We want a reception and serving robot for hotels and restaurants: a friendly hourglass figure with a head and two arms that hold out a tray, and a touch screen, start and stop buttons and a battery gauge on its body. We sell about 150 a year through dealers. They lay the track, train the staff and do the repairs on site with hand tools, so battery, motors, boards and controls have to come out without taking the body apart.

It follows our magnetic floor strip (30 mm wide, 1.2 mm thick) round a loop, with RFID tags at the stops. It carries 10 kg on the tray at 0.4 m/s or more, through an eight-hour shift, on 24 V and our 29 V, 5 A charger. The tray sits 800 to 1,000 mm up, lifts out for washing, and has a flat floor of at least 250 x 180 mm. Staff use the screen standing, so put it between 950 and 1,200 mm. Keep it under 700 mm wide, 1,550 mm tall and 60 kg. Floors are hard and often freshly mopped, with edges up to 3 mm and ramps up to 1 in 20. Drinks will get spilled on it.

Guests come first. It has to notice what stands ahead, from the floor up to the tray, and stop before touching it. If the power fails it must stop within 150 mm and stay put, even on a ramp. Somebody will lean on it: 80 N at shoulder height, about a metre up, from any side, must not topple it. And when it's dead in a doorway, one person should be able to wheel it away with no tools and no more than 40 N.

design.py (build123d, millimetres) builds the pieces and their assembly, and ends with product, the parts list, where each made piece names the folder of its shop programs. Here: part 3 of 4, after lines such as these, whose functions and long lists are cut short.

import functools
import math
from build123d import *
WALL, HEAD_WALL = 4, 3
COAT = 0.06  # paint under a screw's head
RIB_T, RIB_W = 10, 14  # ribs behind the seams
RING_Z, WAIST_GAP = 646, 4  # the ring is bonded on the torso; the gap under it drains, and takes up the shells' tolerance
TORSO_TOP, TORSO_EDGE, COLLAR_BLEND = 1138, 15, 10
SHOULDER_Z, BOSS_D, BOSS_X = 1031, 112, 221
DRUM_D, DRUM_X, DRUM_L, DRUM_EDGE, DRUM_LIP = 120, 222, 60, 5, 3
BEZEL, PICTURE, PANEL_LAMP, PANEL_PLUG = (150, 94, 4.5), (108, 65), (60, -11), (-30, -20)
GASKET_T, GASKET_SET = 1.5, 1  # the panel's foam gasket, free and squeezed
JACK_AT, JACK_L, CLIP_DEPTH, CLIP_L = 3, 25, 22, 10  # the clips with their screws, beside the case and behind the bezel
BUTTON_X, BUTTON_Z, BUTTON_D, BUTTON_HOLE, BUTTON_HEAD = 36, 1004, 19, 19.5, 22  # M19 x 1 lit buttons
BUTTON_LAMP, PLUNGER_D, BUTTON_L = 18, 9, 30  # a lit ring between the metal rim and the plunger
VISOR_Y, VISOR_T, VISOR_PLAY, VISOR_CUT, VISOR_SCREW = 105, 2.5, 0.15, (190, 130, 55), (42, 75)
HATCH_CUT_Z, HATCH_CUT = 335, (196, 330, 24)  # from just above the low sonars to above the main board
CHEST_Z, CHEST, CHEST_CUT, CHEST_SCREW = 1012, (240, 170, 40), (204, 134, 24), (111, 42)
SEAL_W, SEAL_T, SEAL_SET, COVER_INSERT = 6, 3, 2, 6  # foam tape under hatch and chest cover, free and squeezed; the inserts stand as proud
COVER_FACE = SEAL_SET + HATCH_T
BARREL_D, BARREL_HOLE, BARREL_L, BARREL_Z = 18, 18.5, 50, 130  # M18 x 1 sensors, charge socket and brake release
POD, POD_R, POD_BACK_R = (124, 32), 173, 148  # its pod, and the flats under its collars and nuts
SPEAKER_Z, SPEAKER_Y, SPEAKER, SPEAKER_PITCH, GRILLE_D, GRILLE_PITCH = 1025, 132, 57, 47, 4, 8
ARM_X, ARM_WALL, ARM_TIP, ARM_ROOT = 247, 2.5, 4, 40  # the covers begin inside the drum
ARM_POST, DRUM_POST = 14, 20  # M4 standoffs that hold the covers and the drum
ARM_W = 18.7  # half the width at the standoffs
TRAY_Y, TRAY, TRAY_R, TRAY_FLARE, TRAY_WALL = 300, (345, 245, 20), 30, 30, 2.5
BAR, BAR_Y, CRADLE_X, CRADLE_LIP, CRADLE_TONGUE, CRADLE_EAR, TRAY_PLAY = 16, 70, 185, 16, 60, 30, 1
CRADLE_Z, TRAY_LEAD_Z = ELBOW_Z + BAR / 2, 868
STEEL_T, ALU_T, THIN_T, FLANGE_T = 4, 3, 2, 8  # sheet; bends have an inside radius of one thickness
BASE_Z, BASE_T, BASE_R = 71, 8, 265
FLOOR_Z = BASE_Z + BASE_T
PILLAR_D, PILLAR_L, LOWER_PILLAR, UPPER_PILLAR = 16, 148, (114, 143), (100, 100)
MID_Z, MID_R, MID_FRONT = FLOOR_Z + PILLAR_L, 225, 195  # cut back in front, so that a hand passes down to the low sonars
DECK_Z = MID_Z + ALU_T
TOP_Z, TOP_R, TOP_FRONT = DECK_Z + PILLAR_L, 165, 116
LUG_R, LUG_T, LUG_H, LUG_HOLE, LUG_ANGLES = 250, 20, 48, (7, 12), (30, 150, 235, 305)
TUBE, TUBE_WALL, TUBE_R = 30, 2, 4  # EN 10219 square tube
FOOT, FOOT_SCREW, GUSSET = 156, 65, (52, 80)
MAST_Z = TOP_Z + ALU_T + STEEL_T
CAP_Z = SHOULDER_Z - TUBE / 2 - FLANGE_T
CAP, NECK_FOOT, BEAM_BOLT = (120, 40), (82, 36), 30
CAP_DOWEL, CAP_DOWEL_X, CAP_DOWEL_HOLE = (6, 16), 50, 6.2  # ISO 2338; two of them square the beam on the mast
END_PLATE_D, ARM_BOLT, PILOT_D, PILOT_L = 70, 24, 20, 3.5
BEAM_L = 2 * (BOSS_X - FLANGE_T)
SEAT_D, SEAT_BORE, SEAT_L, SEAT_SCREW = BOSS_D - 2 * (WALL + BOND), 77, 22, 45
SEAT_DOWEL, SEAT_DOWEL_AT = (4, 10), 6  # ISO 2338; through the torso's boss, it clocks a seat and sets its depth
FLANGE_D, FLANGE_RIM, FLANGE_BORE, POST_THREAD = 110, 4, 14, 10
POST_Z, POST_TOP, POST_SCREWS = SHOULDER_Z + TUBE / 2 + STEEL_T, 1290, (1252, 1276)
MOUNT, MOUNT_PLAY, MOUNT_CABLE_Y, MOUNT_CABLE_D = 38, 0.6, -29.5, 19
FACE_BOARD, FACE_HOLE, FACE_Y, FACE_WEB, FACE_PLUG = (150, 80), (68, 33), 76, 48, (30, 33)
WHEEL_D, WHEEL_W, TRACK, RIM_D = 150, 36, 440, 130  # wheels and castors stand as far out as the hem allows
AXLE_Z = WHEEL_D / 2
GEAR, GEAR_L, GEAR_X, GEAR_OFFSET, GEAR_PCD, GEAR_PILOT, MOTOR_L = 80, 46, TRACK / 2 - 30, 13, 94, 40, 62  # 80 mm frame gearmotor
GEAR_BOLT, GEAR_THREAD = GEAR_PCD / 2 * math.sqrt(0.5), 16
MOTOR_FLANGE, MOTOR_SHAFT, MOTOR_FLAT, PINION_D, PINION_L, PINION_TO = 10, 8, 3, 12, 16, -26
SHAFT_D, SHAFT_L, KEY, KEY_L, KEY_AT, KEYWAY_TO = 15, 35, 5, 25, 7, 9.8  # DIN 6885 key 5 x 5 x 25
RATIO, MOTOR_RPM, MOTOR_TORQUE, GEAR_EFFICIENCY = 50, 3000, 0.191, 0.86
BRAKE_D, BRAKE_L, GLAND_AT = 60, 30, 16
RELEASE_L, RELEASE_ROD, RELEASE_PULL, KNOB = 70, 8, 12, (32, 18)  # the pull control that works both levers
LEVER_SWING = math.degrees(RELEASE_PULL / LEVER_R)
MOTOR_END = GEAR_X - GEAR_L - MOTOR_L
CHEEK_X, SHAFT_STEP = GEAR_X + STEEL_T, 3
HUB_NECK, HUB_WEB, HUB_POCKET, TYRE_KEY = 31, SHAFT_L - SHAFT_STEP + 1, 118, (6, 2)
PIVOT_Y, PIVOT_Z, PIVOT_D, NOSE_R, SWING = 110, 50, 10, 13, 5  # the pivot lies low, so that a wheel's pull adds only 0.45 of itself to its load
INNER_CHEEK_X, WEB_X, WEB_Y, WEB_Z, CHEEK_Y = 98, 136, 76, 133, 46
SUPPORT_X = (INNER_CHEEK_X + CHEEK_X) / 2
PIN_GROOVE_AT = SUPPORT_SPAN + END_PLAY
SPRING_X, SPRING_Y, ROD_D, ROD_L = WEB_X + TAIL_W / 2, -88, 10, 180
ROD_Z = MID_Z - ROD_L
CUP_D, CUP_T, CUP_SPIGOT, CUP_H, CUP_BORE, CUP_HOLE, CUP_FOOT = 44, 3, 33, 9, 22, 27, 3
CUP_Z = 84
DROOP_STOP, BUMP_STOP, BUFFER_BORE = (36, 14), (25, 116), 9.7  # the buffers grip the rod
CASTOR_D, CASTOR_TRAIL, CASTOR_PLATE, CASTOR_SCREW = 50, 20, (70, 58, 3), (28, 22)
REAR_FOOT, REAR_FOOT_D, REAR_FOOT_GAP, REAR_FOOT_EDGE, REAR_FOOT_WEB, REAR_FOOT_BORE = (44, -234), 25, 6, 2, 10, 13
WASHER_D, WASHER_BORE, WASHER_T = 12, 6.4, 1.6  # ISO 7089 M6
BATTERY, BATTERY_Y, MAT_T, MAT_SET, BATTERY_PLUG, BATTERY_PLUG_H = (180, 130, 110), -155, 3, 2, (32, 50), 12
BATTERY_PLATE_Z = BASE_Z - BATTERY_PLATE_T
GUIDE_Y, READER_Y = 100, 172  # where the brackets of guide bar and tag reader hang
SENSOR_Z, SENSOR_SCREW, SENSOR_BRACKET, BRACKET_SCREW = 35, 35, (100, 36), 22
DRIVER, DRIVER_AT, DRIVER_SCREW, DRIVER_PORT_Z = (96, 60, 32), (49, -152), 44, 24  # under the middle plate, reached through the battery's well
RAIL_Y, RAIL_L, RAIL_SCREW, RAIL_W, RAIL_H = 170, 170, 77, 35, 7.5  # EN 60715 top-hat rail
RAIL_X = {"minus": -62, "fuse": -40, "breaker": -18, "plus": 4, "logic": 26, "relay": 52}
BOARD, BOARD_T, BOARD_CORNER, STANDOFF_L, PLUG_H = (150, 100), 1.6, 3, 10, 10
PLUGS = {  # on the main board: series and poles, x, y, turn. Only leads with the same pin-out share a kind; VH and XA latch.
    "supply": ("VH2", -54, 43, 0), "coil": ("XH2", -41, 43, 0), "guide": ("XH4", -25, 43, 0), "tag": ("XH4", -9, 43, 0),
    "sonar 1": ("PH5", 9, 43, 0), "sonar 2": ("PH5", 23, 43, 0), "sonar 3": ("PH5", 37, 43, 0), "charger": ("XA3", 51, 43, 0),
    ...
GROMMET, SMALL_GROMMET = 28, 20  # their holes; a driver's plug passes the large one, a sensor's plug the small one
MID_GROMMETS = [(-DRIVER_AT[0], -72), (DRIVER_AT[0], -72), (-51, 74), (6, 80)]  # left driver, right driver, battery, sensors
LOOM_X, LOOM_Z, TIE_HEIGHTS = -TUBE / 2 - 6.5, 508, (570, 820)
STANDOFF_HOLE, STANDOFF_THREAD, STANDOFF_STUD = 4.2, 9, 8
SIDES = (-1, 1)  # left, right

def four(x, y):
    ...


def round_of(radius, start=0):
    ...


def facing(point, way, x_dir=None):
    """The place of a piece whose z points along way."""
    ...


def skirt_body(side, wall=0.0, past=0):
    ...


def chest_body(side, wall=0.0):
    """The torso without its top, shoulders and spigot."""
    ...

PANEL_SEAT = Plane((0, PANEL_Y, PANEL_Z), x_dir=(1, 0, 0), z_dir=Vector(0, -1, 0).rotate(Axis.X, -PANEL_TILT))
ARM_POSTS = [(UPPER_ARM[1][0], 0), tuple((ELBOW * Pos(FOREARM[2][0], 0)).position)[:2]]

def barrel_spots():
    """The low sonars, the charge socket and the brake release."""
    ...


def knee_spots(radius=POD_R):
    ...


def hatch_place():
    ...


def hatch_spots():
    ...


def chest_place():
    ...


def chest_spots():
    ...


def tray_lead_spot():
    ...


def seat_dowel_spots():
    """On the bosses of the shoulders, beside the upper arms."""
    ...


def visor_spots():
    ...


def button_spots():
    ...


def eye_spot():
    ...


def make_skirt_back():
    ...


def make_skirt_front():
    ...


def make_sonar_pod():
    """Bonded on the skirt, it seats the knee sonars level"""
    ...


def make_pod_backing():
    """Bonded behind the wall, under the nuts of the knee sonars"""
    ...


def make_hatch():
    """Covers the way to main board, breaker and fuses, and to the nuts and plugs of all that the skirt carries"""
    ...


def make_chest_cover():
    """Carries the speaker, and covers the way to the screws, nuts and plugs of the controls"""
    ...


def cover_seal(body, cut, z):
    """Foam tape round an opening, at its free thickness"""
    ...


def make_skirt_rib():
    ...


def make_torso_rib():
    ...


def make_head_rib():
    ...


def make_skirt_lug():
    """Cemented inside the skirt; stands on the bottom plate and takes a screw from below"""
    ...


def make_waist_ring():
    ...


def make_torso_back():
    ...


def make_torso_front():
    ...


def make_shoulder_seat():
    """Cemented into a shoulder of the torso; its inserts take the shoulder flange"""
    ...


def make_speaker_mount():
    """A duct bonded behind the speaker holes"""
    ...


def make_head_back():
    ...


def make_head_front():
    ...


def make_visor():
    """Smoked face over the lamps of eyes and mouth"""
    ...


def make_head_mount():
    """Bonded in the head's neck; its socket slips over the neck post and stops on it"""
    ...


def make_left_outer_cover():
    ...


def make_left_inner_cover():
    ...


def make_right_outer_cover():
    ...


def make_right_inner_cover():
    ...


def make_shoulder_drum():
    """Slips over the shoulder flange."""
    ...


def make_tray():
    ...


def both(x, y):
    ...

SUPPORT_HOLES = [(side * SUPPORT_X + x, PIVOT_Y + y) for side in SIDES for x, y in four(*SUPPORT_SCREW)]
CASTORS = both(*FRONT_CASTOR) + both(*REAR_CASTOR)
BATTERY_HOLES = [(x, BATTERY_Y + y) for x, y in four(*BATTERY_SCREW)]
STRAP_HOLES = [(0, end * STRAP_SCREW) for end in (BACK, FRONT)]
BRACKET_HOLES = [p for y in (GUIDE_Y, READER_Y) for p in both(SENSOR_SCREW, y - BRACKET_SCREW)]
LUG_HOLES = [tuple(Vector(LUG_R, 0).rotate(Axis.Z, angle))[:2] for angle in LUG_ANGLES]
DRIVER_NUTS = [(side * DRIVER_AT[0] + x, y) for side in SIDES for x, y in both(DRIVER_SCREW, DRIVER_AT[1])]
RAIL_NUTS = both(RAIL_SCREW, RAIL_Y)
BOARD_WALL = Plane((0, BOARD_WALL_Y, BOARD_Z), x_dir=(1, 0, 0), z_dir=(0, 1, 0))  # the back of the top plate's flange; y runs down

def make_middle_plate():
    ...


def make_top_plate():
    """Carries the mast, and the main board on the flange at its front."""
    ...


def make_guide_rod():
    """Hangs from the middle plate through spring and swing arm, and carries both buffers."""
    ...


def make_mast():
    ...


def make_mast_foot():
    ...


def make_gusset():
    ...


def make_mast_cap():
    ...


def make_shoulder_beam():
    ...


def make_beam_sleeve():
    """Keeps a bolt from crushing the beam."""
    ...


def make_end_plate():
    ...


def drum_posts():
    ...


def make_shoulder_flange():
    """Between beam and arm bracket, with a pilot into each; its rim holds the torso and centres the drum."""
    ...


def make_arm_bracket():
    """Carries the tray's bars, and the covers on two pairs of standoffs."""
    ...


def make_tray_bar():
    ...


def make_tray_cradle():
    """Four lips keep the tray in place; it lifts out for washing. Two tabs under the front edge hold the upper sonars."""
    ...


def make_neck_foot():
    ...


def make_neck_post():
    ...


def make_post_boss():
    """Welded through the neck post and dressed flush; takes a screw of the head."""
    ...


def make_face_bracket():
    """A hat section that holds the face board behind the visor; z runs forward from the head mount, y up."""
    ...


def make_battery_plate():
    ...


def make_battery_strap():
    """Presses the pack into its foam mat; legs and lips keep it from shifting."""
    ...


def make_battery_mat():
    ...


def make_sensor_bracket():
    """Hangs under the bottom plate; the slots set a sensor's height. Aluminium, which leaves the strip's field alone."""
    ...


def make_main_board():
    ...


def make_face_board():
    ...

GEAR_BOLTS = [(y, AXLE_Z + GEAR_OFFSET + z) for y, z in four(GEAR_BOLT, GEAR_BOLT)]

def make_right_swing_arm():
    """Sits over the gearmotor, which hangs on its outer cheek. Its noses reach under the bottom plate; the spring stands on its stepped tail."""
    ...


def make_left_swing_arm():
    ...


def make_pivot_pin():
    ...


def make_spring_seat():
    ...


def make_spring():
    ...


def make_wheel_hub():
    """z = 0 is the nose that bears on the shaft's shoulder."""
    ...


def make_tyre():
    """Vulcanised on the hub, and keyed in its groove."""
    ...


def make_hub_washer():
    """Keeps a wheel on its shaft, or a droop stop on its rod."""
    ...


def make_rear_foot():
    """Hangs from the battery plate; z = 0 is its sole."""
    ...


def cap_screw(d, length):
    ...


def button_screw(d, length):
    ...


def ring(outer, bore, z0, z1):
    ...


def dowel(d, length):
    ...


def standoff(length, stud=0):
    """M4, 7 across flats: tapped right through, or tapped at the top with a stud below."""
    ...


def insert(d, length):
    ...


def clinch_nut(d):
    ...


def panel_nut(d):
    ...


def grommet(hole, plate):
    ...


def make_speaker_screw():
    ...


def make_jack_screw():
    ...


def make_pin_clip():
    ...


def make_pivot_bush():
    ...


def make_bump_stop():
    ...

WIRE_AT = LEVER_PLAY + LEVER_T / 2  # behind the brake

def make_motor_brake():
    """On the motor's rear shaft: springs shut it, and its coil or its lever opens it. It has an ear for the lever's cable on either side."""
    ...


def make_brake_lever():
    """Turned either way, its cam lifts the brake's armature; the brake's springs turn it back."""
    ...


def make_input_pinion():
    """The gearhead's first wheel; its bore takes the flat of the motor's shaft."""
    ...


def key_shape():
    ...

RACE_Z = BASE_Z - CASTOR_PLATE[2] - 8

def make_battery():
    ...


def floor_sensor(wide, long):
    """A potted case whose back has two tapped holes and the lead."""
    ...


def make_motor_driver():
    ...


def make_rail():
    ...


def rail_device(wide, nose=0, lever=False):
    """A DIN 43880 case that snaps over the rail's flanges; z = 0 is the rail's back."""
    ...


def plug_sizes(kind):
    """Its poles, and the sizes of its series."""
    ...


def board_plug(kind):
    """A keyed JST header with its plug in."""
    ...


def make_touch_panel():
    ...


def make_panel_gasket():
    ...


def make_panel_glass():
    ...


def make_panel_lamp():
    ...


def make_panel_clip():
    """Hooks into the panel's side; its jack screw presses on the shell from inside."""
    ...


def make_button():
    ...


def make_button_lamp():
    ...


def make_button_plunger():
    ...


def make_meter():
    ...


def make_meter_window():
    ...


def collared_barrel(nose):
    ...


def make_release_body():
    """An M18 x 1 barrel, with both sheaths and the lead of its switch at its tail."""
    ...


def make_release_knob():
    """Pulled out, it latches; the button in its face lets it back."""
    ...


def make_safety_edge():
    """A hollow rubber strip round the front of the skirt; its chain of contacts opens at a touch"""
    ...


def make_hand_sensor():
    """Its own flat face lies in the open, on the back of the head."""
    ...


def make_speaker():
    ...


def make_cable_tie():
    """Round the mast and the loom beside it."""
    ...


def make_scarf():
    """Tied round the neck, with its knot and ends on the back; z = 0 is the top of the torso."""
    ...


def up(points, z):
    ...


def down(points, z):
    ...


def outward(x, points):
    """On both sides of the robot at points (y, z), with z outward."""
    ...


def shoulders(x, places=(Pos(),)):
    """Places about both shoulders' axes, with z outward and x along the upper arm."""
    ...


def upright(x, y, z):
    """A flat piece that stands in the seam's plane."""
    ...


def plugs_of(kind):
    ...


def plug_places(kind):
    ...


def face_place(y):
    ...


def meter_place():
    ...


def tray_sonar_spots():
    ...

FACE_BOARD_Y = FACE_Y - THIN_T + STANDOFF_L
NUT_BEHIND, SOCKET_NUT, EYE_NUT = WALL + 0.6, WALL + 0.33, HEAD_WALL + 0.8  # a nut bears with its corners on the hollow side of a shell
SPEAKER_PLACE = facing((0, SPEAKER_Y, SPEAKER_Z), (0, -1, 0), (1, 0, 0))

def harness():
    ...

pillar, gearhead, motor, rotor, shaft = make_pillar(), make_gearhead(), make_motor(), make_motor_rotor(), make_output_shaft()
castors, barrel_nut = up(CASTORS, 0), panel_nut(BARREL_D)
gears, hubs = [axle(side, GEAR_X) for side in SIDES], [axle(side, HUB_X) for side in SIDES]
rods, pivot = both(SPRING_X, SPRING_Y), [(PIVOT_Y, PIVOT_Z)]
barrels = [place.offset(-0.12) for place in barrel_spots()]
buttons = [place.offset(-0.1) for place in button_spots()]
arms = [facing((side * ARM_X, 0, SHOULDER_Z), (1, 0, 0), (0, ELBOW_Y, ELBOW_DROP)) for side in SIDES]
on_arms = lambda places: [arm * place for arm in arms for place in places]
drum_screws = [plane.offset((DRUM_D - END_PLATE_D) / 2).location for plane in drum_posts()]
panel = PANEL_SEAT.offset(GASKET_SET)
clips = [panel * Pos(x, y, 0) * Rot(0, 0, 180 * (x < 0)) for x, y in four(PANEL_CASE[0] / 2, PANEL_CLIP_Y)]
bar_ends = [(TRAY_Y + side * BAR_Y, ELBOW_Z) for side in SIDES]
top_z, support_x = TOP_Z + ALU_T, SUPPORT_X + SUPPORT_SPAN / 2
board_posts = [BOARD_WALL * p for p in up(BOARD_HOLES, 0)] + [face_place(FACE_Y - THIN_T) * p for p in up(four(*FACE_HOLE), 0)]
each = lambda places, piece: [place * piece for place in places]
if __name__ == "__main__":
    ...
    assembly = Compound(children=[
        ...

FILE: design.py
        *each(down(SUPPORT_HOLES, BASE_Z - STEEL_T), cap_screw(6, 10)),  # Support screw
        *each(outward(support_x, pivot), make_pivot_pin()),  # Pivot pin
        *each([p * Rot(0, 0, 180) for p in outward(support_x - PIN_GROOVE_AT - 1.05, pivot)], make_pin_clip()),  # Pin clip
        make_left_swing_arm(),  # Left swing arm-1
        make_right_swing_arm(),  # Right swing arm-1
        *each(outward(CHEEK_X, pivot) + [p * Rot(180, 0, 0) for p in outward(INNER_CHEEK_X, pivot)], make_pivot_bush()),  # Pivot bush
        *each(gears, gearhead),  # Gearhead
        *each([g * Pos(GEAR_OFFSET, 0, 0) for g in gears], motor),  # Motor
        *each([g * Pos(GEAR_OFFSET, 0, 0) for g in gears], rotor),  # Motor rotor
        *each([g * Pos(GEAR_OFFSET, 0, 0) for g in gears], make_motor_brake()),  # Motor brake
        *each([g * Pos(GEAR_OFFSET, 0, 0) for g in gears], make_brake_lever()),  # Brake lever
        *each([p * Rot(180, 0, 0) for p in outward(GEAR_X - GEAR_L - MOTOR_FLANGE, GEAR_BOLTS)], cap_screw(6, 20)),  # Motor screw
        *each([g * Pos(GEAR_OFFSET, 0, 0) for g in gears], make_input_pinion()),  # Input pinion
        *each(gears, shaft),  # Output shaft
        *each(gears, key_shape()),  # Shaft key
        *each(outward(CHEEK_X, GEAR_BOLTS), cap_screw(6, 16)),  # Gearhead screw
        *each(hubs, make_wheel_hub()),  # Wheel hub
        *each(hubs, make_tyre()),  # Tyre
        *each([h * Pos(0, 0, HUB_WEB) for h in hubs] + down(rods, ROD_Z), make_hub_washer()),  # Hub washer
        *each([h * Pos(0, 0, HUB_WEB + STEEL_T) for h in hubs], cap_screw(6, 16)),  # Hub screw
        *each(up(rods, ROD_Z), make_guide_rod()),  # Guide rod
        *each(down(rods, ROD_Z - STEEL_T) + up(rods, DECK_Z), cap_screw(6, 16)),  # Rod screw
        *each(up(rods, ROD_Z), ring(DROOP_STOP[0], BUFFER_BORE, 0, DROOP_STOP[1])),  # Droop stop

        *each(up(rods, MID_Z), make_bump_stop()),  # Bump stop
        *each(up(rods, CUP_Z), make_spring_seat()),  # Spring seat
        *each(up(rods, CUP_Z + CUP_T), make_spring()),  # Spring
        *each(up([(0, GUIDE_Y), (0, READER_Y)], BASE_Z), make_sensor_bracket()),  # Sensor bracket
        *each(down(BRACKET_HOLES, BASE_Z - ALU_T), cap_screw(6, 10)),  # Bracket screw
        Pos(0, GUIDE_Y, SENSOR_Z) * floor_sensor(160, 28),  # Guide sensor-1
        Pos(0, READER_Y, SENSOR_Z) * floor_sensor(90, 48),  # Tag reader-1
        *each([upright(side * SENSOR_SCREW, y - ALU_T, SENSOR_Z) for y in (GUIDE_Y, READER_Y) for side in SIDES], cap_screw(4, 10)),  # Sensor screw
        Pos(0, BATTERY_Y, BATTERY_PLATE_Z) * make_battery_plate(),  # Battery plate-1
        *each(up(both(*REAR_FOOT), REAR_FOOT_GAP), make_rear_foot()),  # Rear foot
        *each(down(both(*REAR_FOOT), BATTERY_PLATE_Z - REAR_FOOT_WEB), ring(WASHER_D, WASHER_BORE, 0, WASHER_T)),  # Rear foot washer
        *each(down(both(*REAR_FOOT), BATTERY_PLATE_Z - REAR_FOOT_WEB - WASHER_T), cap_screw(6, 20)),  # Rear foot screw
        Pos(0, BATTERY_Y, BASE_Z) * make_battery_mat(),  # Battery mat-1
        Pos(0, BATTERY_Y, BASE_Z + MAT_SET) * make_battery(),  # Battery-1
        Pos(0, BATTERY_Y, BASE_Z) * make_battery_strap(),  # Battery strap-1
        *each(up([(x, BATTERY_Y + y) for x, y in STRAP_HOLES], BASE_Z + THIN_T), cap_screw(4, 8)),  # Strap screw
        *each(down(BATTERY_HOLES, BATTERY_PLATE_Z), cap_screw(6, 16)),  # Battery screw
        *each(up(four(*LOWER_PILLAR), FLOOR_Z) + up(four(*UPPER_PILLAR), DECK_Z), pillar),  # Pillar
        *each(down(four(*LOWER_PILLAR), BASE_Z) + up(four(*LOWER_PILLAR), DECK_Z), cap_screw(8, 16)),  # Pillar screw
        *each(down(four(*UPPER_PILLAR), MID_Z) + up(four(*UPPER_PILLAR), top_z), cap_screw(8, 16)),  # Pillar screw
        Pos(0, 0, MID_Z) * make_middle_plate(),  # Middle plate-1
        *each(up(DRIVER_NUTS, DECK_Z) + down(RAIL_NUTS, MID_Z), clinch_nut(4)),  # Deck nut
        *each(up(MID_GROMMETS, MID_Z), grommet(GROMMET, ALU_T)),  # Grommet
        *each([p * Rot(0, 180, 0) for p in up(both(*DRIVER_AT), MID_Z)], make_motor_driver()),  # Motor driver
        Pos(0, RAIL_Y, DECK_Z) * make_rail(),  # Rail-1
        *each(down(DRIVER_NUTS, MID_Z - 2) + up(RAIL_NUTS, DECK_Z + 1), cap_screw(4, 8)),  # Deck screw
        *each(up([(RAIL_X[name], RAIL_Y) for name in ("minus", "plus")], DECK_Z), rail_device(16)),  # Terminal block
        Pos(RAIL_X["fuse"], RAIL_Y, DECK_Z) * rail_device(17.5, 16),  # Fuse holder-1
        Pos(RAIL_X["breaker"], RAIL_Y, DECK_Z) * rail_device(17.5, 20, True),  # Breaker-1
        Pos(RAIL_X["logic"], RAIL_Y, DECK_Z) * rail_device(17.5, 16),  # Logic fuse holder-1
        Pos(RAIL_X["relay"], RAIL_Y, DECK_Z) * rail_device(27, 26),  # Drive relay-1
        *each(board_posts, ring(STANDOFF_HOLE, 3, 0, STANDOFF_L)),  # Standoff
        BOARD_WALL.offset(STANDOFF_L) * make_main_board(),  # Main board-1
        *each([p * Pos(0, 0, STANDOFF_L + BOARD_T) for p in board_posts], cap_screw(3, 6)),  # Board screw
        *each(plug_places("PH2"), board_plug("PH2")),  # Plug PH2
        *each(plug_places("PH3"), board_plug("PH3")),  # Plug PH3
        *each(plug_places("PH4"), board_plug("PH4")),  # Plug PH4
        *each(plug_places("PH5"), board_plug("PH5")),  # Plug PH5
        *each(plug_places("PH6"), board_plug("PH6")),  # Plug PH6
        *each(plug_places("VH2"), board_plug("VH2")),  # Plug VH2
        *each(plug_places("XA2"), board_plug("XA2")),  # Plug XA2
        *each(plug_places("XA3"), board_plug("XA3")),  # Plug XA3
        *each(plug_places("XA4"), board_plug("XA4")),  # Plug XA4
        *each(plug_places("XH2"), board_plug("XH2")),  # Plug XH2
        *each(plug_places("XH3"), board_plug("XH3")),  # Plug XH3
        *each(plug_places("XH4"), board_plug("XH4")),  # Plug XH4
        *each(plug_places("XH5"), board_plug("XH5")),  # Plug XH5
        *each(plug_places("XH6") + [face_place(FACE_BOARD_Y) * Pos(FACE_PLUG[0], -FACE_PLUG[1], 0) * Rot(180, 0, 0)], board_plug("XH6")),  # Plug XH6
        Pos(0, 0, TOP_Z) * make_top_plate(),  # Top plate-1
        *each(down(four(FOOT_SCREW, FOOT_SCREW), TOP_Z), clinch_nut(6)),  # Foot nut
        Pos(0, 0, top_z) * make_mast_foot(),  # Mast foot-1
        *each(up(four(FOOT_SCREW, FOOT_SCREW), MAST_Z), cap_screw(6, 12)),  # Foot screw
        Pos(0, 0, MAST_Z) * make_mast(),  # Mast-1
        *each([Rot(0, 0, angle) * upright(TUBE / 2, STEEL_T / 2, MAST_Z) for angle in (90, 270)], make_gusset()),  # Gusset
        Pos(0, 0, CAP_Z) * make_mast_cap(),  # Mast cap-1
        *each(up(both(CAP_DOWEL_X, 0), CAP_Z), dowel(*CAP_DOWEL)),  # Cap dowel
        *each([Pos(0, 0, z) for z in TIE_HEIGHTS], make_cable_tie()),  # Cable tie
        make_skirt_back(),  # Skirt back-1
        make_skirt_front(),  # Skirt front-1
        *each([Rot(0, 0, angle) * upright(0, RIB_T / 2, 0) for angle in (180, 0)], make_skirt_rib()),  # Skirt rib
        *each([Rot(0, 0, angle) * upright(0, LUG_T / 2, 0) for angle in LUG_ANGLES], make_skirt_lug()),  # Skirt lug
        *each(down(LUG_HOLES, FLOOR_Z), insert(6, 10)),  # Lug insert
        *each(down(LUG_HOLES, BASE_Z), cap_screw(6, 16)),  # Lug screw
        *each(barrels[:3] + tray_sonar_spots() + knee_spots(), collared_barrel(4)),  # Sonar
        make_sonar_pod(),  # Sonar pod-1
        make_pod_backing(),  # Pod backing-1
        make_safety_edge(),  # Safety edge-1
        barrels[3] * collared_barrel(8),  # Charge socket-1
        barrels[4] * make_release_body(),  # Release body-1
        barrels[4] * make_release_knob(),  # Release knob-1
        *each([p.offset(-NUT_BEHIND) for p in barrel_spots()[:3]] + [p.offset(-SOCKET_NUT) for p in barrel_spots()[3:]], barrel_nut),  # Barrel nut
        *each(knee_spots(POD_BACK_R) + [eye_spot().offset(-EYE_NUT)] + [p.offset(-ALU_T) for p in tray_sonar_spots()], barrel_nut),  # Barrel nut
        *each([p.offset(SEAL_SET - 0.05) for p in hatch_spots() + chest_spots()], insert(4, COVER_INSERT)),  # Hatch insert
        cover_seal(skirt_body, HATCH_CUT, HATCH_CUT_Z),  # Hatch seal-1
        hatch_place() * make_hatch(),  # Hatch-1
        *each([p.offset(COVER_FACE + COAT / 2) for p in hatch_spots() + chest_spots()], button_screw(4, 8)),  # Hatch screw
        Pos(0, 0, RING_Z) * make_waist_ring(),  # Waist ring-1
        make_torso_back(),  # Torso back-1
        make_torso_front(),  # Torso front-1
        *each([Rot(0, 0, angle) * upright(0, RIB_T / 2, 0) for angle in (180, 0)], make_torso_rib()),  # Torso rib
        *each(shoulders(BOSS_X), make_shoulder_seat()),  # Shoulder seat
        *each(shoulders(BOSS_X, up(round_of(SEAT_SCREW, 45), 0)), insert(6, 10)),  # Seat insert
        *each([p.offset(-SEAT_DOWEL[1]) for p in seat_dowel_spots()], dowel(*SEAT_DOWEL)),  # Seat dowel
        tray_lead_spot().offset(-WALL) * grommet(SMALL_GROMMET, WALL),  # Torso grommet-1
        cover_seal(chest_body, CHEST_CUT, CHEST_Z),  # Chest seal-1
        chest_place() * make_chest_cover(),  # Chest cover-1
        make_speaker_mount(),  # Speaker mount-1
        SPEAKER_PLACE * make_speaker(),  # Speaker-1
        *each([SPEAKER_PLACE * p for p in up(four(SPEAKER_PITCH / 2, SPEAKER_PITCH / 2), 2)], make_speaker_screw()),  # Speaker screw
        panel * make_touch_panel(),  # Touch panel-1
        panel * make_panel_gasket(),  # Panel gasket-1
        panel.offset(BEZEL[2] - 3) * make_panel_glass(),  # Panel glass-1
        panel * Pos(*PANEL_LAMP, BEZEL[2]) * make_panel_lamp(),  # Panel lamp-1
        *each(clips, make_panel_clip()),  # Panel clip
        *each([clip * down([(JACK_AT, 0)], -GASKET_SET - WALL - JACK_L)[0] for clip in clips], make_jack_screw()),  # Jack screw
        buttons[0] * make_button(),  # Power button-1
        buttons[0] * make_button_lamp(),  # Power lamp-1
        buttons[0] * make_button_plunger(),  # Power plunger-1
        buttons[1] * make_button(),  # Stop button-1
        buttons[1] * make_button_lamp(),  # Stop lamp-1
        buttons[1] * make_button_plunger(),  # Stop plunger-1
        *each([p.offset(-NUT_BEHIND) for p in button_spots()], panel_nut(BUTTON_D)),  # Button nut
        meter_place() * make_meter(),  # Meter-1
        meter_place() * Pos(0, 0, 1.5) * make_meter_window(),  # Meter window-1
        facing((-BEAM_L / 2, 0, SHOULDER_Z), (1, 0, 0), (0, 1, 0)) * make_shoulder_beam(),  # Shoulder beam-1
        *each(shoulders(BEAM_L / 2), make_end_plate()),  # End plate
        *each(up(both(BEAM_BOLT, 0), SHOULDER_Z - TUBE / 2 + TUBE_WALL), make_beam_sleeve()),  # Beam sleeve
        Pos(0, 0, POST_Z - STEEL_T) * make_neck_foot(),  # Neck foot-1
        Pos(0, 0, POST_Z) * make_neck_post(),  # Neck post-1
        *each([facing((0, TUBE / 2, z), (0, 1, 0)) for z in POST_SCREWS], make_post_boss()),  # Post boss
        *each(up(both(BEAM_BOLT, 0), POST_Z), cap_screw(8, 45)),  # Beam bolt
        *each(shoulders(BOSS_X), make_shoulder_flange()),  # Shoulder flange
        *each(shoulders(BOSS_X, up(round_of(SEAT_SCREW, 45), FLANGE_RIM)), cap_screw(6, 12)),  # Flange screw
        *each(on_arms([Pos(0, 0, -STEEL_T / 2)]), make_arm_bracket()),  # Arm bracket
        *each(shoulders(ARM_X, up(round_of(ARM_BOLT), STEEL_T / 2)), cap_screw(6, 35)),  # Arm bolt
        *each(on_arms(up(ARM_POSTS, STEEL_T / 2)), standoff(ARM_POST, STANDOFF_STUD)),  # Arm stud
        *each(on_arms(down(ARM_POSTS, -STEEL_T / 2)), standoff(ARM_POST)),  # Arm standoff
        arms[0] * make_left_outer_cover(),  # Left outer cover-1
        arms[0] * make_left_inner_cover(),  # Left inner cover-1
        arms[1] * make_right_inner_cover(),  # Right inner cover-1
        arms[1] * make_right_outer_cover(),  # Right outer cover-1
        *each(on_arms(down(ARM_POSTS, -ARM_W - COAT) + up(ARM_POSTS, ARM_W + COAT)), button_screw(4, 8)),  # Cover screw
        *each([Pos(0, y, z) for y, z in bar_ends], make_tray_bar()),  # Tray bar
        *each(outward(ARM_X + STEEL_T / 2, bar_ends), button_screw(8, 16)),  # Bar screw
        *each(shoulders(BOSS_X, [plane.location for plane in drum_posts()]), standoff(DRUM_POST, STANDOFF_STUD)),  # Drum stud
        *each(shoulders(DRUM_X), make_shoulder_drum()),  # Shoulder drum
        *each(shoulders(BOSS_X, drum_screws), button_screw(4, 12)),  # Drum screw
        Pos(0, TRAY_Y, CRADLE_Z) * make_tray_cradle(),  # Tray cradle-1
        *each(up([(x, TRAY_Y + y) for x, y in four(CRADLE_X, BAR_Y)], CRADLE_Z + ALU_T), button_screw(5, 12)),  # Cradle screw
        Pos(0, TRAY_Y, CRADLE_Z + ALU_T) * make_tray(),  # Tray-1
        make_head_back(),  # Head back-1
        make_head_front(),  # Head front-1
        upright(0, RIB_T / 2, 0) * make_head_rib(),  # Head rib-1
        make_head_mount(),  # Head mount-1
        eye_spot().offset(-0.25) * make_hand_sensor(),  # Hand sensor-1
        face_place(MOUNT / 2) * make_face_bracket(),  # Face bracket-1
        *each([facing((0, MOUNT / 2 + THIN_T, z), (0, 1, 0)) for z in POST_SCREWS], cap_screw(5, 16)),  # Head bolt
        face_place(FACE_BOARD_Y) * make_face_board(),  # Face board-1
        *each([p.offset(-0.05) for p in visor_spots()], insert(3, 3)),  # Visor insert
        make_visor(),  # Visor-1
        *each([p.offset(VISOR_PLAY + VISOR_T) for p in visor_spots()], button_screw(3, 6)),  # Visor screw
        Pos(0, 0, TORSO_TOP) * make_scarf(),  # Scarf-1
    ])

    # ------------------------------------------------------------ the product
    WHITE, ZINC, GREY = "#f1efec paint", "zinc steel", "dark grey paint"
    STEEL, TURNED, SHEET_ALU, BAR_ALU = "mild steel S235", "free-cutting steel 11SMnPb30", "aluminium 5052-H32", "aluminium 6061-T6"
    MOTOR = "brushless motor 24 V 60 W with Hall sensors and spring-applied brake of 0.1 N m with release lever, 80 mm frame"
    RELEASE = "latching pull control M18 for two Bowden cables, 12 mm stroke, with normally closed switch 24 V 1 A"
    GEARBOX = "parallel-shaft gearbox 50:1, 80 mm frame, for 400 N of radial load"
    CASTOR = "swivel castor with ball race and 50 mm polyurethane wheel, 60 kg"
    PANEL, METER_UNIT = "touch panel 5 inch 24 V 4 W, RS-232", "battery meter 24 V, 48 x 29"
    POWER = "latching push button 19 mm with green LED ring 24 V 0.4 W, contact 5 A"
    STOP = "latching stop button 19 mm with red LED ring 24 V 0.4 W, normally closed contact 5 A"

    def made(material, finish, *names):
        return {name: {"folder": name.lower().replace(" ", "_"), "material": material, "finish": finish} for name in names}

    def unit(name, finish, grams, material="ABS", **more):
        return {"bought": name, "finish": finish, "material": material, "grams": grams, **more}

    def thread(male, d, pitch, start, end):
        return {"male": male, "d": d, "pitch": pitch, "from": list(start), "to": list(end)}

    def copies(name, first, last=None):
        """Copies 1 to first, or first to last."""
        return [f"{name}-{k}" for k in (range(first, last + 1) if last else range(1, first + 1))]

    def put(what, way=None, travel=40, **more):
        step = {"put": [what] if isinstance(what, str) else what, **more}
        return {**step, "from": plain(way), "travel": travel} if way is not None else step

    def plain(vector):
        return [round(v, 4) for v in vector]

    def group(name, *steps):
        return {"group": name, "steps": list(steps)}

    def along(names, places, travel=40):
        """Each copy goes in along its own place's z."""
        return [put(name, place.z_dir, travel) for name, place in zip(names, places)]

    def joined(how, first, others):
        return [[first, other, how] for other in others]

    UP, DOWN, AHEAD, BEHIND, RIGHT = Vector(0, 0, 1), Vector(0, 0, -1), Vector(0, 1, 0), Vector(0, -1, 0), Vector(1, 0, 0)
    HALVES = [(1, "left", -RIGHT), (2, "right", RIGHT)]
    CORNERS = list(enumerate(("left front", "right front", "left rear", "right rear"), 1))
    WHEEL_TORQUE = round(MOTOR_TORQUE * RATIO * GEAR_EFFICIENCY, 1)
    barrel_thread = [thread(True, BARREL_D, 1, (0, 0, 0), (0, 0, 14 - BARREL_L))]
    button_thread = [thread(True, BUTTON_D, 1, (0, 0, 0), (0, 0, -BUTTON_L))]
    sensor_threads = [thread(False, 4, 0.7, (x, 0, 0), (x, 10, 0)) for x, _ in both(SENSOR_SCREW, 0)]
    gearhead_threads = [thread(False, 6, 1, (GEAR_OFFSET + x, y, z), (GEAR_OFFSET + x, y, z + way * GEAR_THREAD))
                        for z, way in ((0, -1), (-GEAR_L, 1)) for x, y in four(GEAR_BOLT, GEAR_BOLT)]
    plug_kinds = {kind: plug_sizes(kind) for kind, *_ in sorted(PLUGS.values())}
    main_plugs = [name for kind in plug_kinds for name in copies(f"Plug {kind}", len(plugs_of(kind)))]
    rail_devices = [*copies("Terminal block", 2), "Fuse holder-1", "Breaker-1", "Logic fuse holder-1", "Drive relay-1"]

    def share(name, k, count):
        """The copies of a piece that belong to one side."""
        return copies(name, (k - 1) * count + 1, k * count)

    def drive_unit(k, side, out):
        return [
            group(f"{side} wheel", put(f"Wheel hub-{k}"), put(f"Tyre-{k}", in_place="poured")),  # pressed and vulcanised on the hub
            group(f"{side} gearmotor", put([f"{name}-{k}" for name in ("Gearhead", "Input pinion", "Output shaft")]),
                  put([f"Motor-{k}", f"Motor rotor-{k}", f"Motor brake-{k}", f"Brake lever-{k}"], -out), put(share("Motor screw", k, 4), -out, 110)),
            group(f"{side} drive", put(f"{side.title()} swing arm-1"), put(f"Pivot bush-{k}", out), put(f"Pivot bush-{k + 2}", -out),
                  put(f"Spring seat-{k}", UP), put(f"@{side} gearmotor", -out, 160),
                  put(share("Gearhead screw", k, 4), out), put(f"Shaft key-{k}", UP, 80), put(f"@{side} wheel", out, 60),
                  put(f"Hub washer-{k}", out), put(f"Hub screw-{k}", out, 50),
                  put(f"Pivot support-{k}", AHEAD, 60), put(f"Pivot pin-{k}", out, 160), put(f"Pin clip-{k}", UP, 110), put(f"Spring-{k}", UP, 80)),
            put(f"@{side} drive", DOWN, 240), put(share("Support screw", k, 4), DOWN, 80),
            put(f"Droop stop-{k}", DOWN, 80), put(f"Hub washer-{k + 2}", DOWN, 80), put(f"Rod screw-{k}", DOWN, 80)]

    def shoulder(k, _, out):
        return [put(f"Shoulder flange-{k}", out), put(share("Flange screw", k, 4), out)]

    def arm_frame(k, side, out):
        """The bracket with its inner cover; the cover screws of an arm run from left to right."""
        return [group(f"{side} arm", put(f"Arm bracket-{k}"), put(share("Arm stud", k, 2), RIGHT), put(share("Arm standoff", k, 2), -RIGHT),
                      put(f"{side.title()} inner cover-1", -out), put(share("Cover screw", k + 1, 2), -out)),
                put(f"@{side} arm", out, 60), put(share("Arm bolt", k, 4), out, 50)]

    def arm_skin(k, side, out):
        radials = [Plane(place) for place in shoulders(BOSS_X, drum_screws)[2 * k - 2:2 * k]]
        return [put(share("Bar screw", k, 2), out), put(f"{side.title()} outer cover-1", out), put(share("Cover screw", 3 * k - 2, 2), out),
                *along(share("Drum stud", k, 2), radials), put(f"Shoulder drum-{k}", out, 80), *along(share("Drum screw", k, 2), radials)]

    def by_way_of(name, *moves):
        return put(name, path=[[round(v, 2) for v in move] for move in moves])

    product = {
        "name": "Hourglass serving robot",
        "yearly": 150,
        "pieces": {
            **made("ABS", WHITE, "Skirt back", "Skirt front", "Hatch", "Torso back", "Torso front", "Chest cover", "Head back", "Head front"),
            **made("ABS", "white plastic", "Skirt rib", "Skirt lug", "Torso rib", "Head rib", "Shoulder seat", "Tray"),
            **made("ABS", WHITE, "Shoulder drum", "Left outer cover", "Left inner cover", "Right outer cover", "Right inner cover"),
            **made("PA12", "white plastic", "Speaker mount", "Head mount", "Pod backing"),
            **made("PA12", WHITE, "Sonar pod"),
            **made("PVC", "#5b2150 paint", "Waist ring"),
            **made("acrylic", "#17181c plastic", "Visor"),
            **made("acetal (POM)", "black plastic", "Spring seat", "Skid", "Rear foot"),
            **made("rubber NR", "black rubber", "Tyre"),
            **made("foam", "black rubber", "Battery mat"),
            **made("FR4", "green plastic", "Main board", "Face board"),
            **made("spring steel", "blackened steel", "Spring"),
            **made(STEEL, ZINC, "Bottom plate", "Left swing arm", "Right swing arm", "Pivot support", "Hub washer", "Battery plate", "Battery strap", "Arm bracket"),
            **made(STEEL, GREY, "Mast", "Mast foot", "Gusset", "Mast cap", "Shoulder beam", "End plate", "Neck foot", "Neck post", "Post boss"),
            **made(TURNED, ZINC, "Pillar", "Guide rod", "Beam sleeve"),
            **made("steel C45", "blackened steel", "Pivot pin"),
            **made(SHEET_ALU, "aluminium", "Middle plate", "Top plate", "Sensor bracket", "Face bracket", "Tray cradle"),
            **made(BAR_ALU, "aluminium", "Wheel hub", "Shoulder flange", "Tray bar"),
            "Gearhead": unit(GEARBOX, "dark grey paint", 800, "aluminium A380", threads=gearhead_threads),
            "Input pinion": unit(GEARBOX, "steel", 8, "case-hardening steel 16MnCr5"),
            "Motor": unit(MOTOR, "#1f3f8f paint", 850, "aluminium A380"),
            "Motor rotor": unit(MOTOR, "steel", 300, "steel C45"),
            "Motor brake": unit(MOTOR, "black paint", 300, "steel C45"),
            "Brake lever": unit(MOTOR, ZINC, 15, "steel DC01"),
            "Release body": unit(RELEASE, "chrome", 60, "zinc", threads=barrel_thread),
            "Release knob": unit(RELEASE, "black plastic", 35, "stainless steel 304"),
            "Safety edge": unit("self-adhesive safety edge 24 x 16 x 750, normally closed contact 24 V 1 A, opens at 20 N", "dark grey rubber", 160, "rubber EPDM"),
            "Output shaft": unit(GEARBOX, "steel", 110, "steel C45", threads=[thread(False, 6, 1, (0, 0, SHAFT_L), (0, 0, SHAFT_L - 14))]),
            "Shaft key": unit("parallel key DIN 6885 A 5 x 5 x 25", "steel", 5, "steel C45"),
            "Pivot bush": unit("flanged sintered bronze bush 10 x 14 x 8", "bronze", 7, "sintered bronze"),
            "Droop stop": unit("rubber buffer 36 x 10 x 14", "black rubber", 15, "rubber NR"),
            "Bump stop": unit("polyurethane buffer 25 x 10 x 116, 90 Shore A", "black rubber", 62, "TPU"),
            "Castor plate": unit(CASTOR, ZINC, 130, "steel DC01"),
            "Castor fork": unit(CASTOR, ZINC, 110, "steel DC01"),
            "Castor wheel": unit(CASTOR, "dark grey plastic", 55, "TPU"),
            "Battery": unit("lithium iron phosphate battery pack 24 V 20 Ah with protection board, thermistor and fused charge port", "#2f6fb5 plastic", 4800),
            "Motor driver": unit("brushless motor driver 24 V 8 A with electric braking and an output for the motor's brake", "black paint", 230, "aluminium 6063-T6"),
            "Arm standoff": unit("hex standoff M4 x 14, female", "nickel", 3.5, "brass C360", threads=[thread(False, 4, 0.7, (0, 0, 0), (0, 0, ARM_POST))]),
            **{name: unit(f"hex standoff M4 x {length}, male and female", "nickel", grams, "brass C360", threads=[
                thread(True, 4, 0.7, (0, 0, 0), (0, 0, -STANDOFF_STUD)), thread(False, 4, 0.7, (0, 0, length), (0, 0, length - STANDOFF_THREAD))])
               for name, length, grams in (("Arm stud", ARM_POST, 5), ("Drum stud", DRUM_POST, 7))},
            "Rail": unit("top-hat rail EN 60715 35 x 7.5 x 170", ZINC, 59, "galvanised steel DX51D"),
            "Terminal block": unit("distribution terminal block 32 A", "grey plastic", 45, "PA6 V0"),
            "Fuse holder": unit("fuse holder with 10 x 38 fuse 20 A", "light grey plastic", 70, "PA6 V0"),
            "Logic fuse holder": unit("fuse holder with 10 x 38 fuse 2 A", "light grey plastic", 70, "PA6 V0"),
            "Breaker": unit("circuit breaker 24 V DC 16 A", "white plastic", 115, "PA6 V0"),
            "Drive relay": unit("power relay, coil 24 V 1 W, contact 25 A", "dark grey plastic", 130, "PA6 V0"),
            "Guide sensor": unit("magnetic guide sensor, 16 points, 24 V 1.5 W, RS-485", "black plastic", 160, threads=sensor_threads),
            "Tag reader": unit("RFID tag reader 24 V 1 W, RS-485", "black plastic", 120, threads=sensor_threads),
            "Sonar": unit("ultrasonic sensor M18 24 V 0.6 W, 30 degree cone, normally closed NPN output, range set from 0.4 to 1 m, self-synchronising up to ten",
                          "black plastic", 30, "PBT-GF30", threads=barrel_thread),
            "Hand sensor": unit("photoelectric sensor M18 24 V 0.5 W, infrared, flat head, NPN output", "black plastic", 30, "PBT-GF30", threads=barrel_thread),
            "Charge socket": unit("charge socket M18, 3 poles, 30 V 5 A, with cap", "chrome", 35, "zinc", threads=barrel_thread),
            "Barrel nut": unit("panel nut M18 x 1", "chrome", 6, "brass C360", threads=[thread(False, BARREL_D, 1, (0, 0, 0), (0, 0, -4))]),
            "Button nut": unit("panel nut M19 x 1", "chrome", 6, "brass C360", threads=[thread(False, BUTTON_D, 1, (0, 0, 0), (0, 0, -4))]),
            "Touch panel": unit(PANEL, "black plastic", 300),
            "Panel glass": unit(PANEL, "#245aa5 plastic", 20, "glass"),
            "Panel lamp": unit(PANEL, "red plastic", 0.1, "PC"),
            "Panel gasket": unit("foam gasket for a 5 inch touch panel", "black rubber", 1, "foam"),
            "Panel clip": unit("panel mounting clip", ZINC, 5, "zinc", threads=[thread(False, 3, 0.5, (JACK_AT, 0, -CLIP_DEPTH - CLIP_L / 2), (JACK_AT, 0, CLIP_L / 2 - CLIP_DEPTH))]),
            "Power button": unit(POWER, "chrome", 22, "brass C360", threads=button_thread),
            "Power lamp": unit(POWER, "#1c8f3c plastic", 0.2, "PC"),
            "Power plunger": unit(POWER, "chrome", 2, "stainless steel 304"),
            "Stop button": unit(STOP, "chrome", 22, "brass C360", threads=button_thread),
            "Stop lamp": unit(STOP, "#d8324a plastic", 0.2, "PC"),
            "Stop plunger": unit(STOP, "chrome", 2, "stainless steel 304"),
            "Meter": unit(METER_UNIT, "black plastic", 20),
            "Meter window": unit(METER_UNIT, "#16264f plastic", 1, "PC"),
            "Speaker": unit("loudspeaker 57 mm 8 ohm 3 W", "black paint", 95, "steel DC01"),
            "Scarf": unit("satin neck scarf", "#b5405f fabric", 30, "fabric"),
            "Cable tie": unit("cable tie 4.8 x 200", "black plastic", 1.5, "PA6", flexible=True),
            **{name: unit("self-adhesive closed-cell foam tape 6 x 3", "black rubber", 2, "foam") for name in ("Hatch seal", "Chest seal")},
            "Grommet": unit("rubber grommet for a 28 mm hole in 3 mm plate", "black rubber", 4, "rubber EPDM"),
            "Small grommet": unit("rubber grommet for a 20 mm hole in 8 mm plate", "black rubber", 3, "rubber EPDM"),
            "Torso grommet": unit("rubber grommet for a 20 mm hole in a wall of 4 to 6 mm", "black rubber", 3, "rubber EPDM"),
            **{f"Plug {kind}": unit(f"JST {kind[:2]} connector, {poles} poles, {amperes} A", "white plastic", poles * amperes / 10, "PA6 V0")
               for kind, (poles, *_, amperes) in plug_kinds.items()},
            **{name: {"bought": size} for size, names in {
                "ISO2338 6x16": ["Cap dowel"], "ISO2338 4x10": ["Seat dowel"], "DIN6799 8": ["Pin clip"],
                "ISO4762 M3x6": ["Board screw"], "ISO7045 M3x25": ["Jack screw"], "ISO4762 M4x8": ["Deck screw", "Strap screw"], "ISO4762 M4x10": ["Sensor screw"],
                "ISO4762 M5x16": ["Head bolt"],
                "ISO4762 M6x10": ["Support screw", "Castor screw", "Bracket screw"], "ISO4762 M6x12": ["Foot screw", "Flange screw"],
                "ISO4762 M6x16": ["Gearhead screw", "Hub screw", "Rod screw", "Lug screw", "Battery screw"], "ISO7089 M6": ["Rear foot washer"],
                "ISO4762 M6x20": ["Motor screw", "Rear foot screw"], "ISO4762 M6x25": ["Skid screw"], "ISO4762 M6x35": ["Arm bolt"],
                "ISO4762 M8x16": ["Pillar screw"], "ISO4762 M8x45": ["Beam bolt"], "ISO7380 M3x6": ["Visor screw"], "ISO7380 M4x8": ["Hatch screw", "Cover screw"],
                "ISO7380 M4x12": ["Drum screw"],
                "ISO7380 M5x12": ["Cradle screw"], "ISO7380 M8x16": ["Bar screw"], "TAPPING 2.9x9.5": ["Speaker screw"],
                "INSERT M3x3": ["Visor insert"], "INSERT M4x6": ["Hatch insert"],
                "INSERT M6x10": ["Lug insert", "Seat insert"], "CLINCH M4": ["Deck nut"], "CLINCH M6": ["Foot nut"], "STANDOFF M3x10": ["Standoff"],
            }.items() for name in names},
        },

        "bodies": {
            "chassis": ["Bottom plate-1"],
            **{f"{side} swing arm": [f"{side.title()} swing arm-1", f"Pivot bush-{k}", f"Pivot bush-{k + 2}", *share("Gearhead screw", k, 4),
                                     *share("Motor screw", k, 4), *[f"{name}-{k}" for name in ("Gearhead", "Motor", "Motor brake", "Spring seat")]] for k, side, _ in HALVES},
            **{f"{side} wheel": [f"{name}-{k}" for name in ("Output shaft", "Shaft key", "Wheel hub", "Tyre", "Hub washer", "Hub screw")]
               for k, side, _ in HALVES},
            **{f"{side} rotor": [f"Motor rotor-{k}", f"Input pinion-{k}"] for k, side, _ in HALVES},
            **{f"{side} brake lever": [f"Brake lever-{k}"] for k, side, _ in HALVES},
            "release knob": ["Release knob-1"],
            **{f"{corner} fork": [f"Castor fork-{k}"] for k, corner in CORNERS},
            **{f"{corner} castor wheel": [f"Castor wheel-{k}"] for k, corner in CORNERS},
        },
        "joins": [
            *[join for k, side, _ in HALVES for join in (
                *joined("press", f"{side.title()} swing arm-1", [f"Pivot bush-{k}", f"Pivot bush-{k + 2}"]),
                [f"Tyre-{k}", f"Wheel hub-{k}", "overmould"],
                *joined("press", f"Guide rod-{k}", [f"Droop stop-{k}", f"Bump stop-{k}"]),
                [f"Shoulder seat-{k}", f"Seat dowel-{k}", "glue"], ["Mast cap-1", f"Cap dowel-{k}", "press"],
                *joined("press", f"Shoulder seat-{k}", share("Seat insert", k, 4)))],
            # MIG fillet welds
            *joined("weld", "Mast-1", ["Mast foot-1", "Mast cap-1", *copies("Gusset", 2)]), *joined("weld", "Mast foot-1", copies("Gusset", 2)),
            *joined("weld", "Shoulder beam-1", copies("End plate", 2)), *joined("weld", "Neck post-1", ["Neck foot-1", *copies("Post boss", 2)]),
            # ABS to ABS is cemented; nylon, PVC and steel are bonded with methacrylate
            *joined("glue", "Skirt back-1", ["Skirt front-1", *copies("Skirt rib", 2), *copies("Skirt lug", 3, 4)]),
            *joined("glue", "Skirt front-1", ["Hatch seal-1", "Sonar pod-1", "Pod backing-1", "Safety edge-1", *copies("Skirt rib", 2), *copies("Skirt lug", 2)]),
            *joined("glue", "Torso back-1", ["Torso front-1", "Waist ring-1", *copies("Torso rib", 2), *copies("Shoulder seat", 2)]),
            *joined("glue", "Torso front-1", ["Waist ring-1", "Chest seal-1", *copies("Torso rib", 2), *copies("Shoulder seat", 2), *copies("Seat dowel", 2)]),
            ["Chest cover-1", "Speaker mount-1", "glue"],
            *joined("glue", "Head back-1", ["Head front-1", "Head rib-1", "Head mount-1"]),
            *joined("glue", "Head front-1", ["Head rib-1", "Head mount-1"]),
            # Knurled inserts, here and in the shoulder seats, are melted in rather than pressed cold
            *[[f"Skirt lug-{k}", f"Lug insert-{k}", "press"] for k in range(1, 5)],
            *joined("press", "Skirt front-1", copies("Hatch insert", 6)), *joined("press", "Torso front-1", copies("Hatch insert", 7, 10)),
            *joined("press", "Head front-1", copies("Visor insert", 4)),
            *joined("press", "Middle plate-1", copies("Deck nut", 6)),
            *joined("press", "Top plate-1", [*copies("Foot nut", 4), *copies("Standoff", 6)]), *joined("press", "Face bracket-1", copies("Standoff", 7, 10)),
            *joined("solder", "Main board-1", main_plugs), ["Face board-1", "Plug XH6-3", "solder"],
            *joined("snap", "Rail-1", rail_devices), ["Meter-1", "Torso back-1", "snap"], ["Meter window-1", "Meter-1", "glue"],
            ["Battery mat-1", "Battery plate-1", "glue"],
            # The clips hook into the panel's slots, and their screws draw it against the shell
            *joined("clamp", "Touch panel-1", copies("Panel clip", 4)), ["Panel glass-1", "Touch panel-1", "glue"], ["Panel lamp-1", "Touch panel-1", "press"],
            *joined("tie", "Mast-1", copies("Cable tie", 2)), *joined("rests", "Scarf-1", ["Torso back-1", "Torso front-1"]),
            ["Tray-1", "Tray cradle-1", "rests"],
        ],
        # Shoulders and neck are bolted, and the waist ring is trim
        # A swing arm rests between its spring and the floor's push on its wheel; it droops only where the floor dips.
        "joints": [
            *[joint for _, side, out in HALVES for joint in (
                {"name": f"{side} suspension", "type": "hinge", "on": "chassis", "moves": f"{side} swing arm", "at": [out.X * SUPPORT_X, PIVOT_Y, PIVOT_Z],
                 "axis": [-1, 0, 0], "range": [-SWING, SWING], "holds_by": "load"},
                {"name": f"{side} wheel", "type": "hinge", "on": f"{side} swing arm", "moves": f"{side} wheel", "at": [out.X * TRACK / 2, 0, AXLE_Z], "axis": [-1, 0, 0]},
                {"name": f"{side} rotor", "type": "hinge", "on": f"{side} swing arm", "moves": f"{side} rotor",
                 "at": [out.X * (GEAR_X - GEAR_L - MOTOR_L / 2), 0, AXLE_Z + GEAR_OFFSET], "axis": [-1, 0, 0]},
                {"name": f"{side} brake lever", "type": "hinge", "on": f"{side} swing arm", "moves": f"{side} brake lever",
                 "at": [out.X * (MOTOR_END - BRAKE_L - WIRE_AT), 0, AXLE_Z + GEAR_OFFSET], "axis": [-1, 0, 0], "range": [0, LEVER_SWING]})],
            # The knob opens both brakes without current, and its switch keeps the drives off meanwhile; then about 25 N wheels the robot away.
            {"name": "brake release", "type": "slide", "on": "chassis", "moves": "release knob", "at": plain(barrels[4].origin), "axis": plain(barrels[4].z_dir),
             "range": [0, RELEASE_PULL], "holds_by": ["Release body-1", "Release knob-1"]},
            *[joint for (_, corner), (x, y) in zip(CORNERS, CASTORS) for joint in (
                {"name": f"{corner} swivel", "type": "hinge", "on": "chassis", "moves": f"{corner} fork", "at": [x, y, RACE_Z], "axis": [0, 0, 1]},
                {"name": f"{corner} castor wheel", "type": "hinge", "on": f"{corner} fork", "moves": f"{corner} castor wheel",
                 "at": [x, y - CASTOR_TRAIL, CASTOR_D / 2], "axis": [-1, 0, 0]})],
        ],
        "stops": [stop for k, side, _ in HALVES for stop in (
            {"joint": f"{side} suspension", "at": -SWING, "between": [f"{side.title()} swing arm-1", f"Droop stop-{k}"]},
            {"joint": f"{side} suspension", "at": SWING, "between": [f"Spring seat-{k}", f"Bump stop-{k}"]})] + [
            {"joint": "brake release", "at": at, "between": ["Release knob-1", "Release body-1"]} for at in (0, RELEASE_PULL)],
        "springs": [{"copy": f"Spring-{k}", "from": [f"{side} swing arm", [out.X * SPRING_X, SPRING_Y, CUP_Z + CUP_T]],
                     "to": ["chassis", [out.X * SPRING_X, SPRING_Y, MID_Z]]} for k, side, out in HALVES],
        "couples": [{"follows": f"{side} rotor", "drive": f"{side} wheel", "ratio": -RATIO, "between": [f"Input pinion-{k}", f"Output shaft-{k}"], "unit": True}
                    for k, side, _ in HALVES] + [
            {"follows": f"{side} brake lever", "drive": "brake release", "ratio": LEVER_SWING / RELEASE_PULL, "cable": True} for _, side, _ in HALVES],
        # Peak is twice the motor's rated current. 0.47 m/s. Laden, at a friction of 0.5 the tyres push 163 N, which takes the castors over an edge of nearly 5 mm.
        # Without current the brakes hold 5 N m a wheel. Half of that goes to slow the rotors, so the laden robot stops in 0.1 m with all castors down.
        "drives": [{"joint": f"{side} wheel", "by": [f"Motor-{k}", f"Motor rotor-{k}"], "rated": WHEEL_TORQUE, "peak": 16, "speed": MOTOR_RPM * 6 / RATIO, "brake": True}
                   for k, side, _ in HALVES],
        "rolls": {"along": [0, 1, 0], "wheels": [*[[f"{side} wheel", f"Tyre-{k}"] for k, side, _ in HALVES],
                                                  *[[f"{corner} castor wheel", f"Castor wheel-{k}"] for k, corner in CORNERS]]},
        "tools": [{"on": "Tray-1", "at": [0, TRAY_Y, CRADLE_Z + ALU_T + TRAY_WALL], "payload_kg": 10}],
        "carries": [{"on": ["Tray-1"], "newtons": 100}],
        # Rails
        #   24 V battery: pack, 20 Ah, 20 A; 2.5 mm2 to the 20 A fuse, the 16 A breaker and the terminal blocks
        #   24 V drive: through the relay's 25 A contact; 1.5 mm2 to each driver, 3.8 A rated and 7.6 A peak, and 0.2 A for its brake
        #   24 V logic: 2 A fuse on the rail, 0.33 mm2 to the main board with its diode, green button; 0.85 A for panel, meter, sensors and relay coil
        #   5 V: the main board's converter, 3 A; controller, voice amplifier, face board
        #   charge: 29 V 5 A from the socket to the pack's own fused charge port
        # Loads
        #   each motor and its Hall sensors: its driver, by the 6 mm cable that loops to the swing arm; the drivers brake electrically in service
        #   each motor's brake: its driver's brake output, by the 3 mm lead; it is open only while the robot drives
        #   each driver: plug "left drive" or "right drive" (speed, direction, brake, pulses, alarm)
        #   relay coil: plug "coil", in series with the red stop button ("stop"), the brake release's switch ("release") and the safety edge ("edge");
        #     each cuts both drives and both brake coils whatever the controller does, which then waits for a restart on the panel
        #   guide sensor and tag reader: RS-485 on "guide" and "tag"; the socket's third pole, which the charger's plug ties to minus: "charger"
        #   sonars: "sonar 1" to "sonar 3" low in the skirt, "sonar 4" and "sonar 5" under the tray, "sonar 6" to "sonar 8" at knee height;
        #     all are set to reach 700 ahead of the skirt, where the three rows of cones overlap from the floor to 1000 high;
        #     each conducts while the way is clear, so a broken lead stops the robot;
        #     the fourth cores of their leads are joined on the board, so that all ping together and none takes another's far echo for a near one
        #   loom up the mast: "power", "stop", "meter", "panel", "speaker", "face", "hand" and the two upper sonars
        "cables": harness(),
        "order": [
            put("Bottom plate-1"), put(copies("Small grommet", 2), UP),
            *[put([f"Castor {name}-{k}" for name in ("plate", "fork", "wheel")], DOWN) for k, _ in CORNERS], put(copies("Castor screw", 16), DOWN, 80),
            put(copies("Skid", 6), DOWN, 80), put(copies("Skid screw", 12), UP),
            group("guide", put("Sensor bracket-1"), put("Guide sensor-1", AHEAD), put(copies("Sensor screw", 2), BEHIND, 50)),
            group("reader", put("Sensor bracket-2"), put("Tag reader-1", AHEAD), put(copies("Sensor screw", 3, 4), BEHIND, 50)),
            put("@guide", DOWN, 80), put("@reader", DOWN, 80), put(copies("Bracket screw", 4), DOWN, 80),
            put(copies("Pillar", 4), UP, 160), put(copies("Pillar screw", 4), DOWN, 80),
            group("middle deck", put("Middle plate-1"), put(copies("Deck nut", 4), UP), put(copies("Deck nut", 5, 6), DOWN),
                  put(copies("Grommet", 4), UP), put(copies("Guide rod", 2), DOWN), put(copies("Rod screw", 3, 4), UP), put(copies("Bump stop", 2), DOWN, 200),
                  put("Rail-1", UP), put(copies("Deck screw", 5, 6), UP), put(rail_devices, UP),
                  put(copies("Pillar", 5, 8), UP, 90), put(copies("Pillar screw", 9, 12), DOWN)),
            put("@middle deck", UP, 200), put(copies("Pillar screw", 5, 8), UP, 180),
            group("top deck", put("Top plate-1"), put(copies("Foot nut", 4), DOWN), put(copies("Standoff", 6), BEHIND)),
            put("@top deck", UP), put(copies("Pillar screw", 13, 16), UP),
            group("mast", put("Mast foot-1"), put("Mast-1", UP), put("Gusset-1", AHEAD, 80), put("Gusset-2", BEHIND, 80), put("Mast cap-1", UP)),
            put("@mast", UP), put(copies("Foot screw", 4), UP), put(copies("Cap dowel", 2), UP), put(copies("Cable tie", 2), in_place="tied"),
            *[group(f"lug {k}", put(f"Skirt lug-{k}"), put(f"Lug insert-{k}", DOWN)) for k in range(1, 5)],
            group("skirt", put("Skirt back-1"), put(copies("Skirt rib", 2), AHEAD), put("Skirt front-1", AHEAD),
                  *[put(f"@lug {k}", path=[[round(-0.4 * x), round(-0.4 * y), 0], [0, 0, -120]]) for k, (x, y) in enumerate(LUG_HOLES, 1)],
                  *along(copies("Hatch insert", 6), hatch_spots()), *along([*copies("Sonar", 3), "Charge socket-1"], barrels, 70),
                  put(["Release body-1", "Release knob-1"], barrels[4].z_dir, 90), put("Sonar pod-1", AHEAD, 170), by_way_of("Pod backing-1", BEHIND * 30, DOWN * 560),
                  *along(copies("Sonar", 6, 8), knee_spots(), 200),
                  *[by_way_of(name, place.z_dir * -75, DOWN * 560) for name, place in zip(copies("Barrel nut", 8), barrels + knee_spots())],
                  put("Hatch seal-1", AHEAD, 170), put("Safety edge-1", AHEAD, 240)),
            put("@skirt", UP, 1000), put(copies("Lug screw", 4), DOWN, 80),
            # The main board goes in and out through the hatch's opening, where all its plugs and screws face the hand
            group("main board", put("Main board-1"), put(main_plugs, AHEAD)), put("@main board", AHEAD, 200), put(copies("Board screw", 6), AHEAD, 200),
            # The upper body is built on the bench; nuts, clips, screws and plugs of the controls go in straight through the chest's opening
            group("torso", put("Torso back-1"), put(copies("Torso rib", 2), AHEAD), put(copies("Shoulder seat", 2), AHEAD, 80), put("Torso front-1", AHEAD, 80),
                  *along(copies("Seat dowel", 2), seat_dowel_spots()), put("Waist ring-1", DOWN),
                  *[put(share("Seat insert", k, 4), out) for k, _, out in HALVES], *along(copies("Hatch insert", 7, 10), chest_spots()),
                  put("Chest seal-1", AHEAD, 60), put("Torso grommet-1", tray_lead_spot().z_dir), put(["Meter-1", "Meter window-1"], BEHIND),
                  *[put([f"{name} {part}-1" for part in ("button", "lamp", "plunger")], place.z_dir, 60) for name, place in zip(("Power", "Stop"), buttons)],
                  *[put(name, -place.z_dir, 340) for name, place in zip(copies("Button nut", 2), buttons)],
                  group("panel", put(["Touch panel-1", "Panel glass-1", "Panel lamp-1"]), put("Panel gasket-1", -PANEL_SEAT.z_dir, 60)),
                  put("@panel", PANEL_SEAT.z_dir, 70),
                  *[by_way_of(name, PANEL_SEAT.y_dir * -8.5 * y, PANEL_SEAT.z_dir * -340) for name, (_, y) in zip(copies("Panel clip", 4), four(1, 1))],
                  put(copies("Jack screw", 4), -PANEL_SEAT.z_dir, 340),
                  group("beam", put("Shoulder beam-1"), *[put(f"End plate-{k}", out) for k, _, out in HALVES]),
                  *shoulder(*HALVES[0]), put("@beam", RIGHT, 460), *shoulder(*HALVES[1]),
                  *arm_frame(*HALVES[0]), put(copies("Tray bar", 2), RIGHT, 60), *arm_frame(*HALVES[1]),
                  *[step for half in HALVES for step in arm_skin(*half)]),
            put("@torso", UP, 400), put(copies("Beam sleeve", 2), UP, 140),  # the beam settles on the cap's two dowels
            group("neck", put("Neck foot-1"), put("Neck post-1", UP), put(copies("Post boss", 2), AHEAD)), put("@neck", UP, 130), put(copies("Beam bolt", 2), UP, 260),
            group("cradle", put("Tray cradle-1"), put(copies("Sonar", 4, 5), AHEAD, 80), put(copies("Barrel nut", 10, 11), BEHIND, 230)),
            put("@cradle", path=[[0, 0, 3], [0, 45, 0], [0, 0, 80]]), put(copies("Cradle screw", 4), UP),
            group("head", put("Head back-1"), put("Head rib-1", AHEAD), put("Head mount-1", AHEAD, 80), put("Head front-1", AHEAD, 80),
                  *along(copies("Visor insert", 4), visor_spots()),
                  put("Hand sensor-1", eye_spot().z_dir, 70), by_way_of("Barrel nut-9", eye_spot().z_dir * -62, AHEAD * 240)),
            put("@head", UP, 180),
            group("face bracket", put("Face bracket-1"), put(copies("Standoff", 7, 10), BEHIND)),
            put("@face bracket", AHEAD, 150), put(copies("Head bolt", 2), AHEAD, 180),
            group("face board", put("Face board-1"), put("Plug XH6-3", BEHIND)),
            put("@face board", AHEAD, 90), put(copies("Board screw", 7, 10), AHEAD, 90),
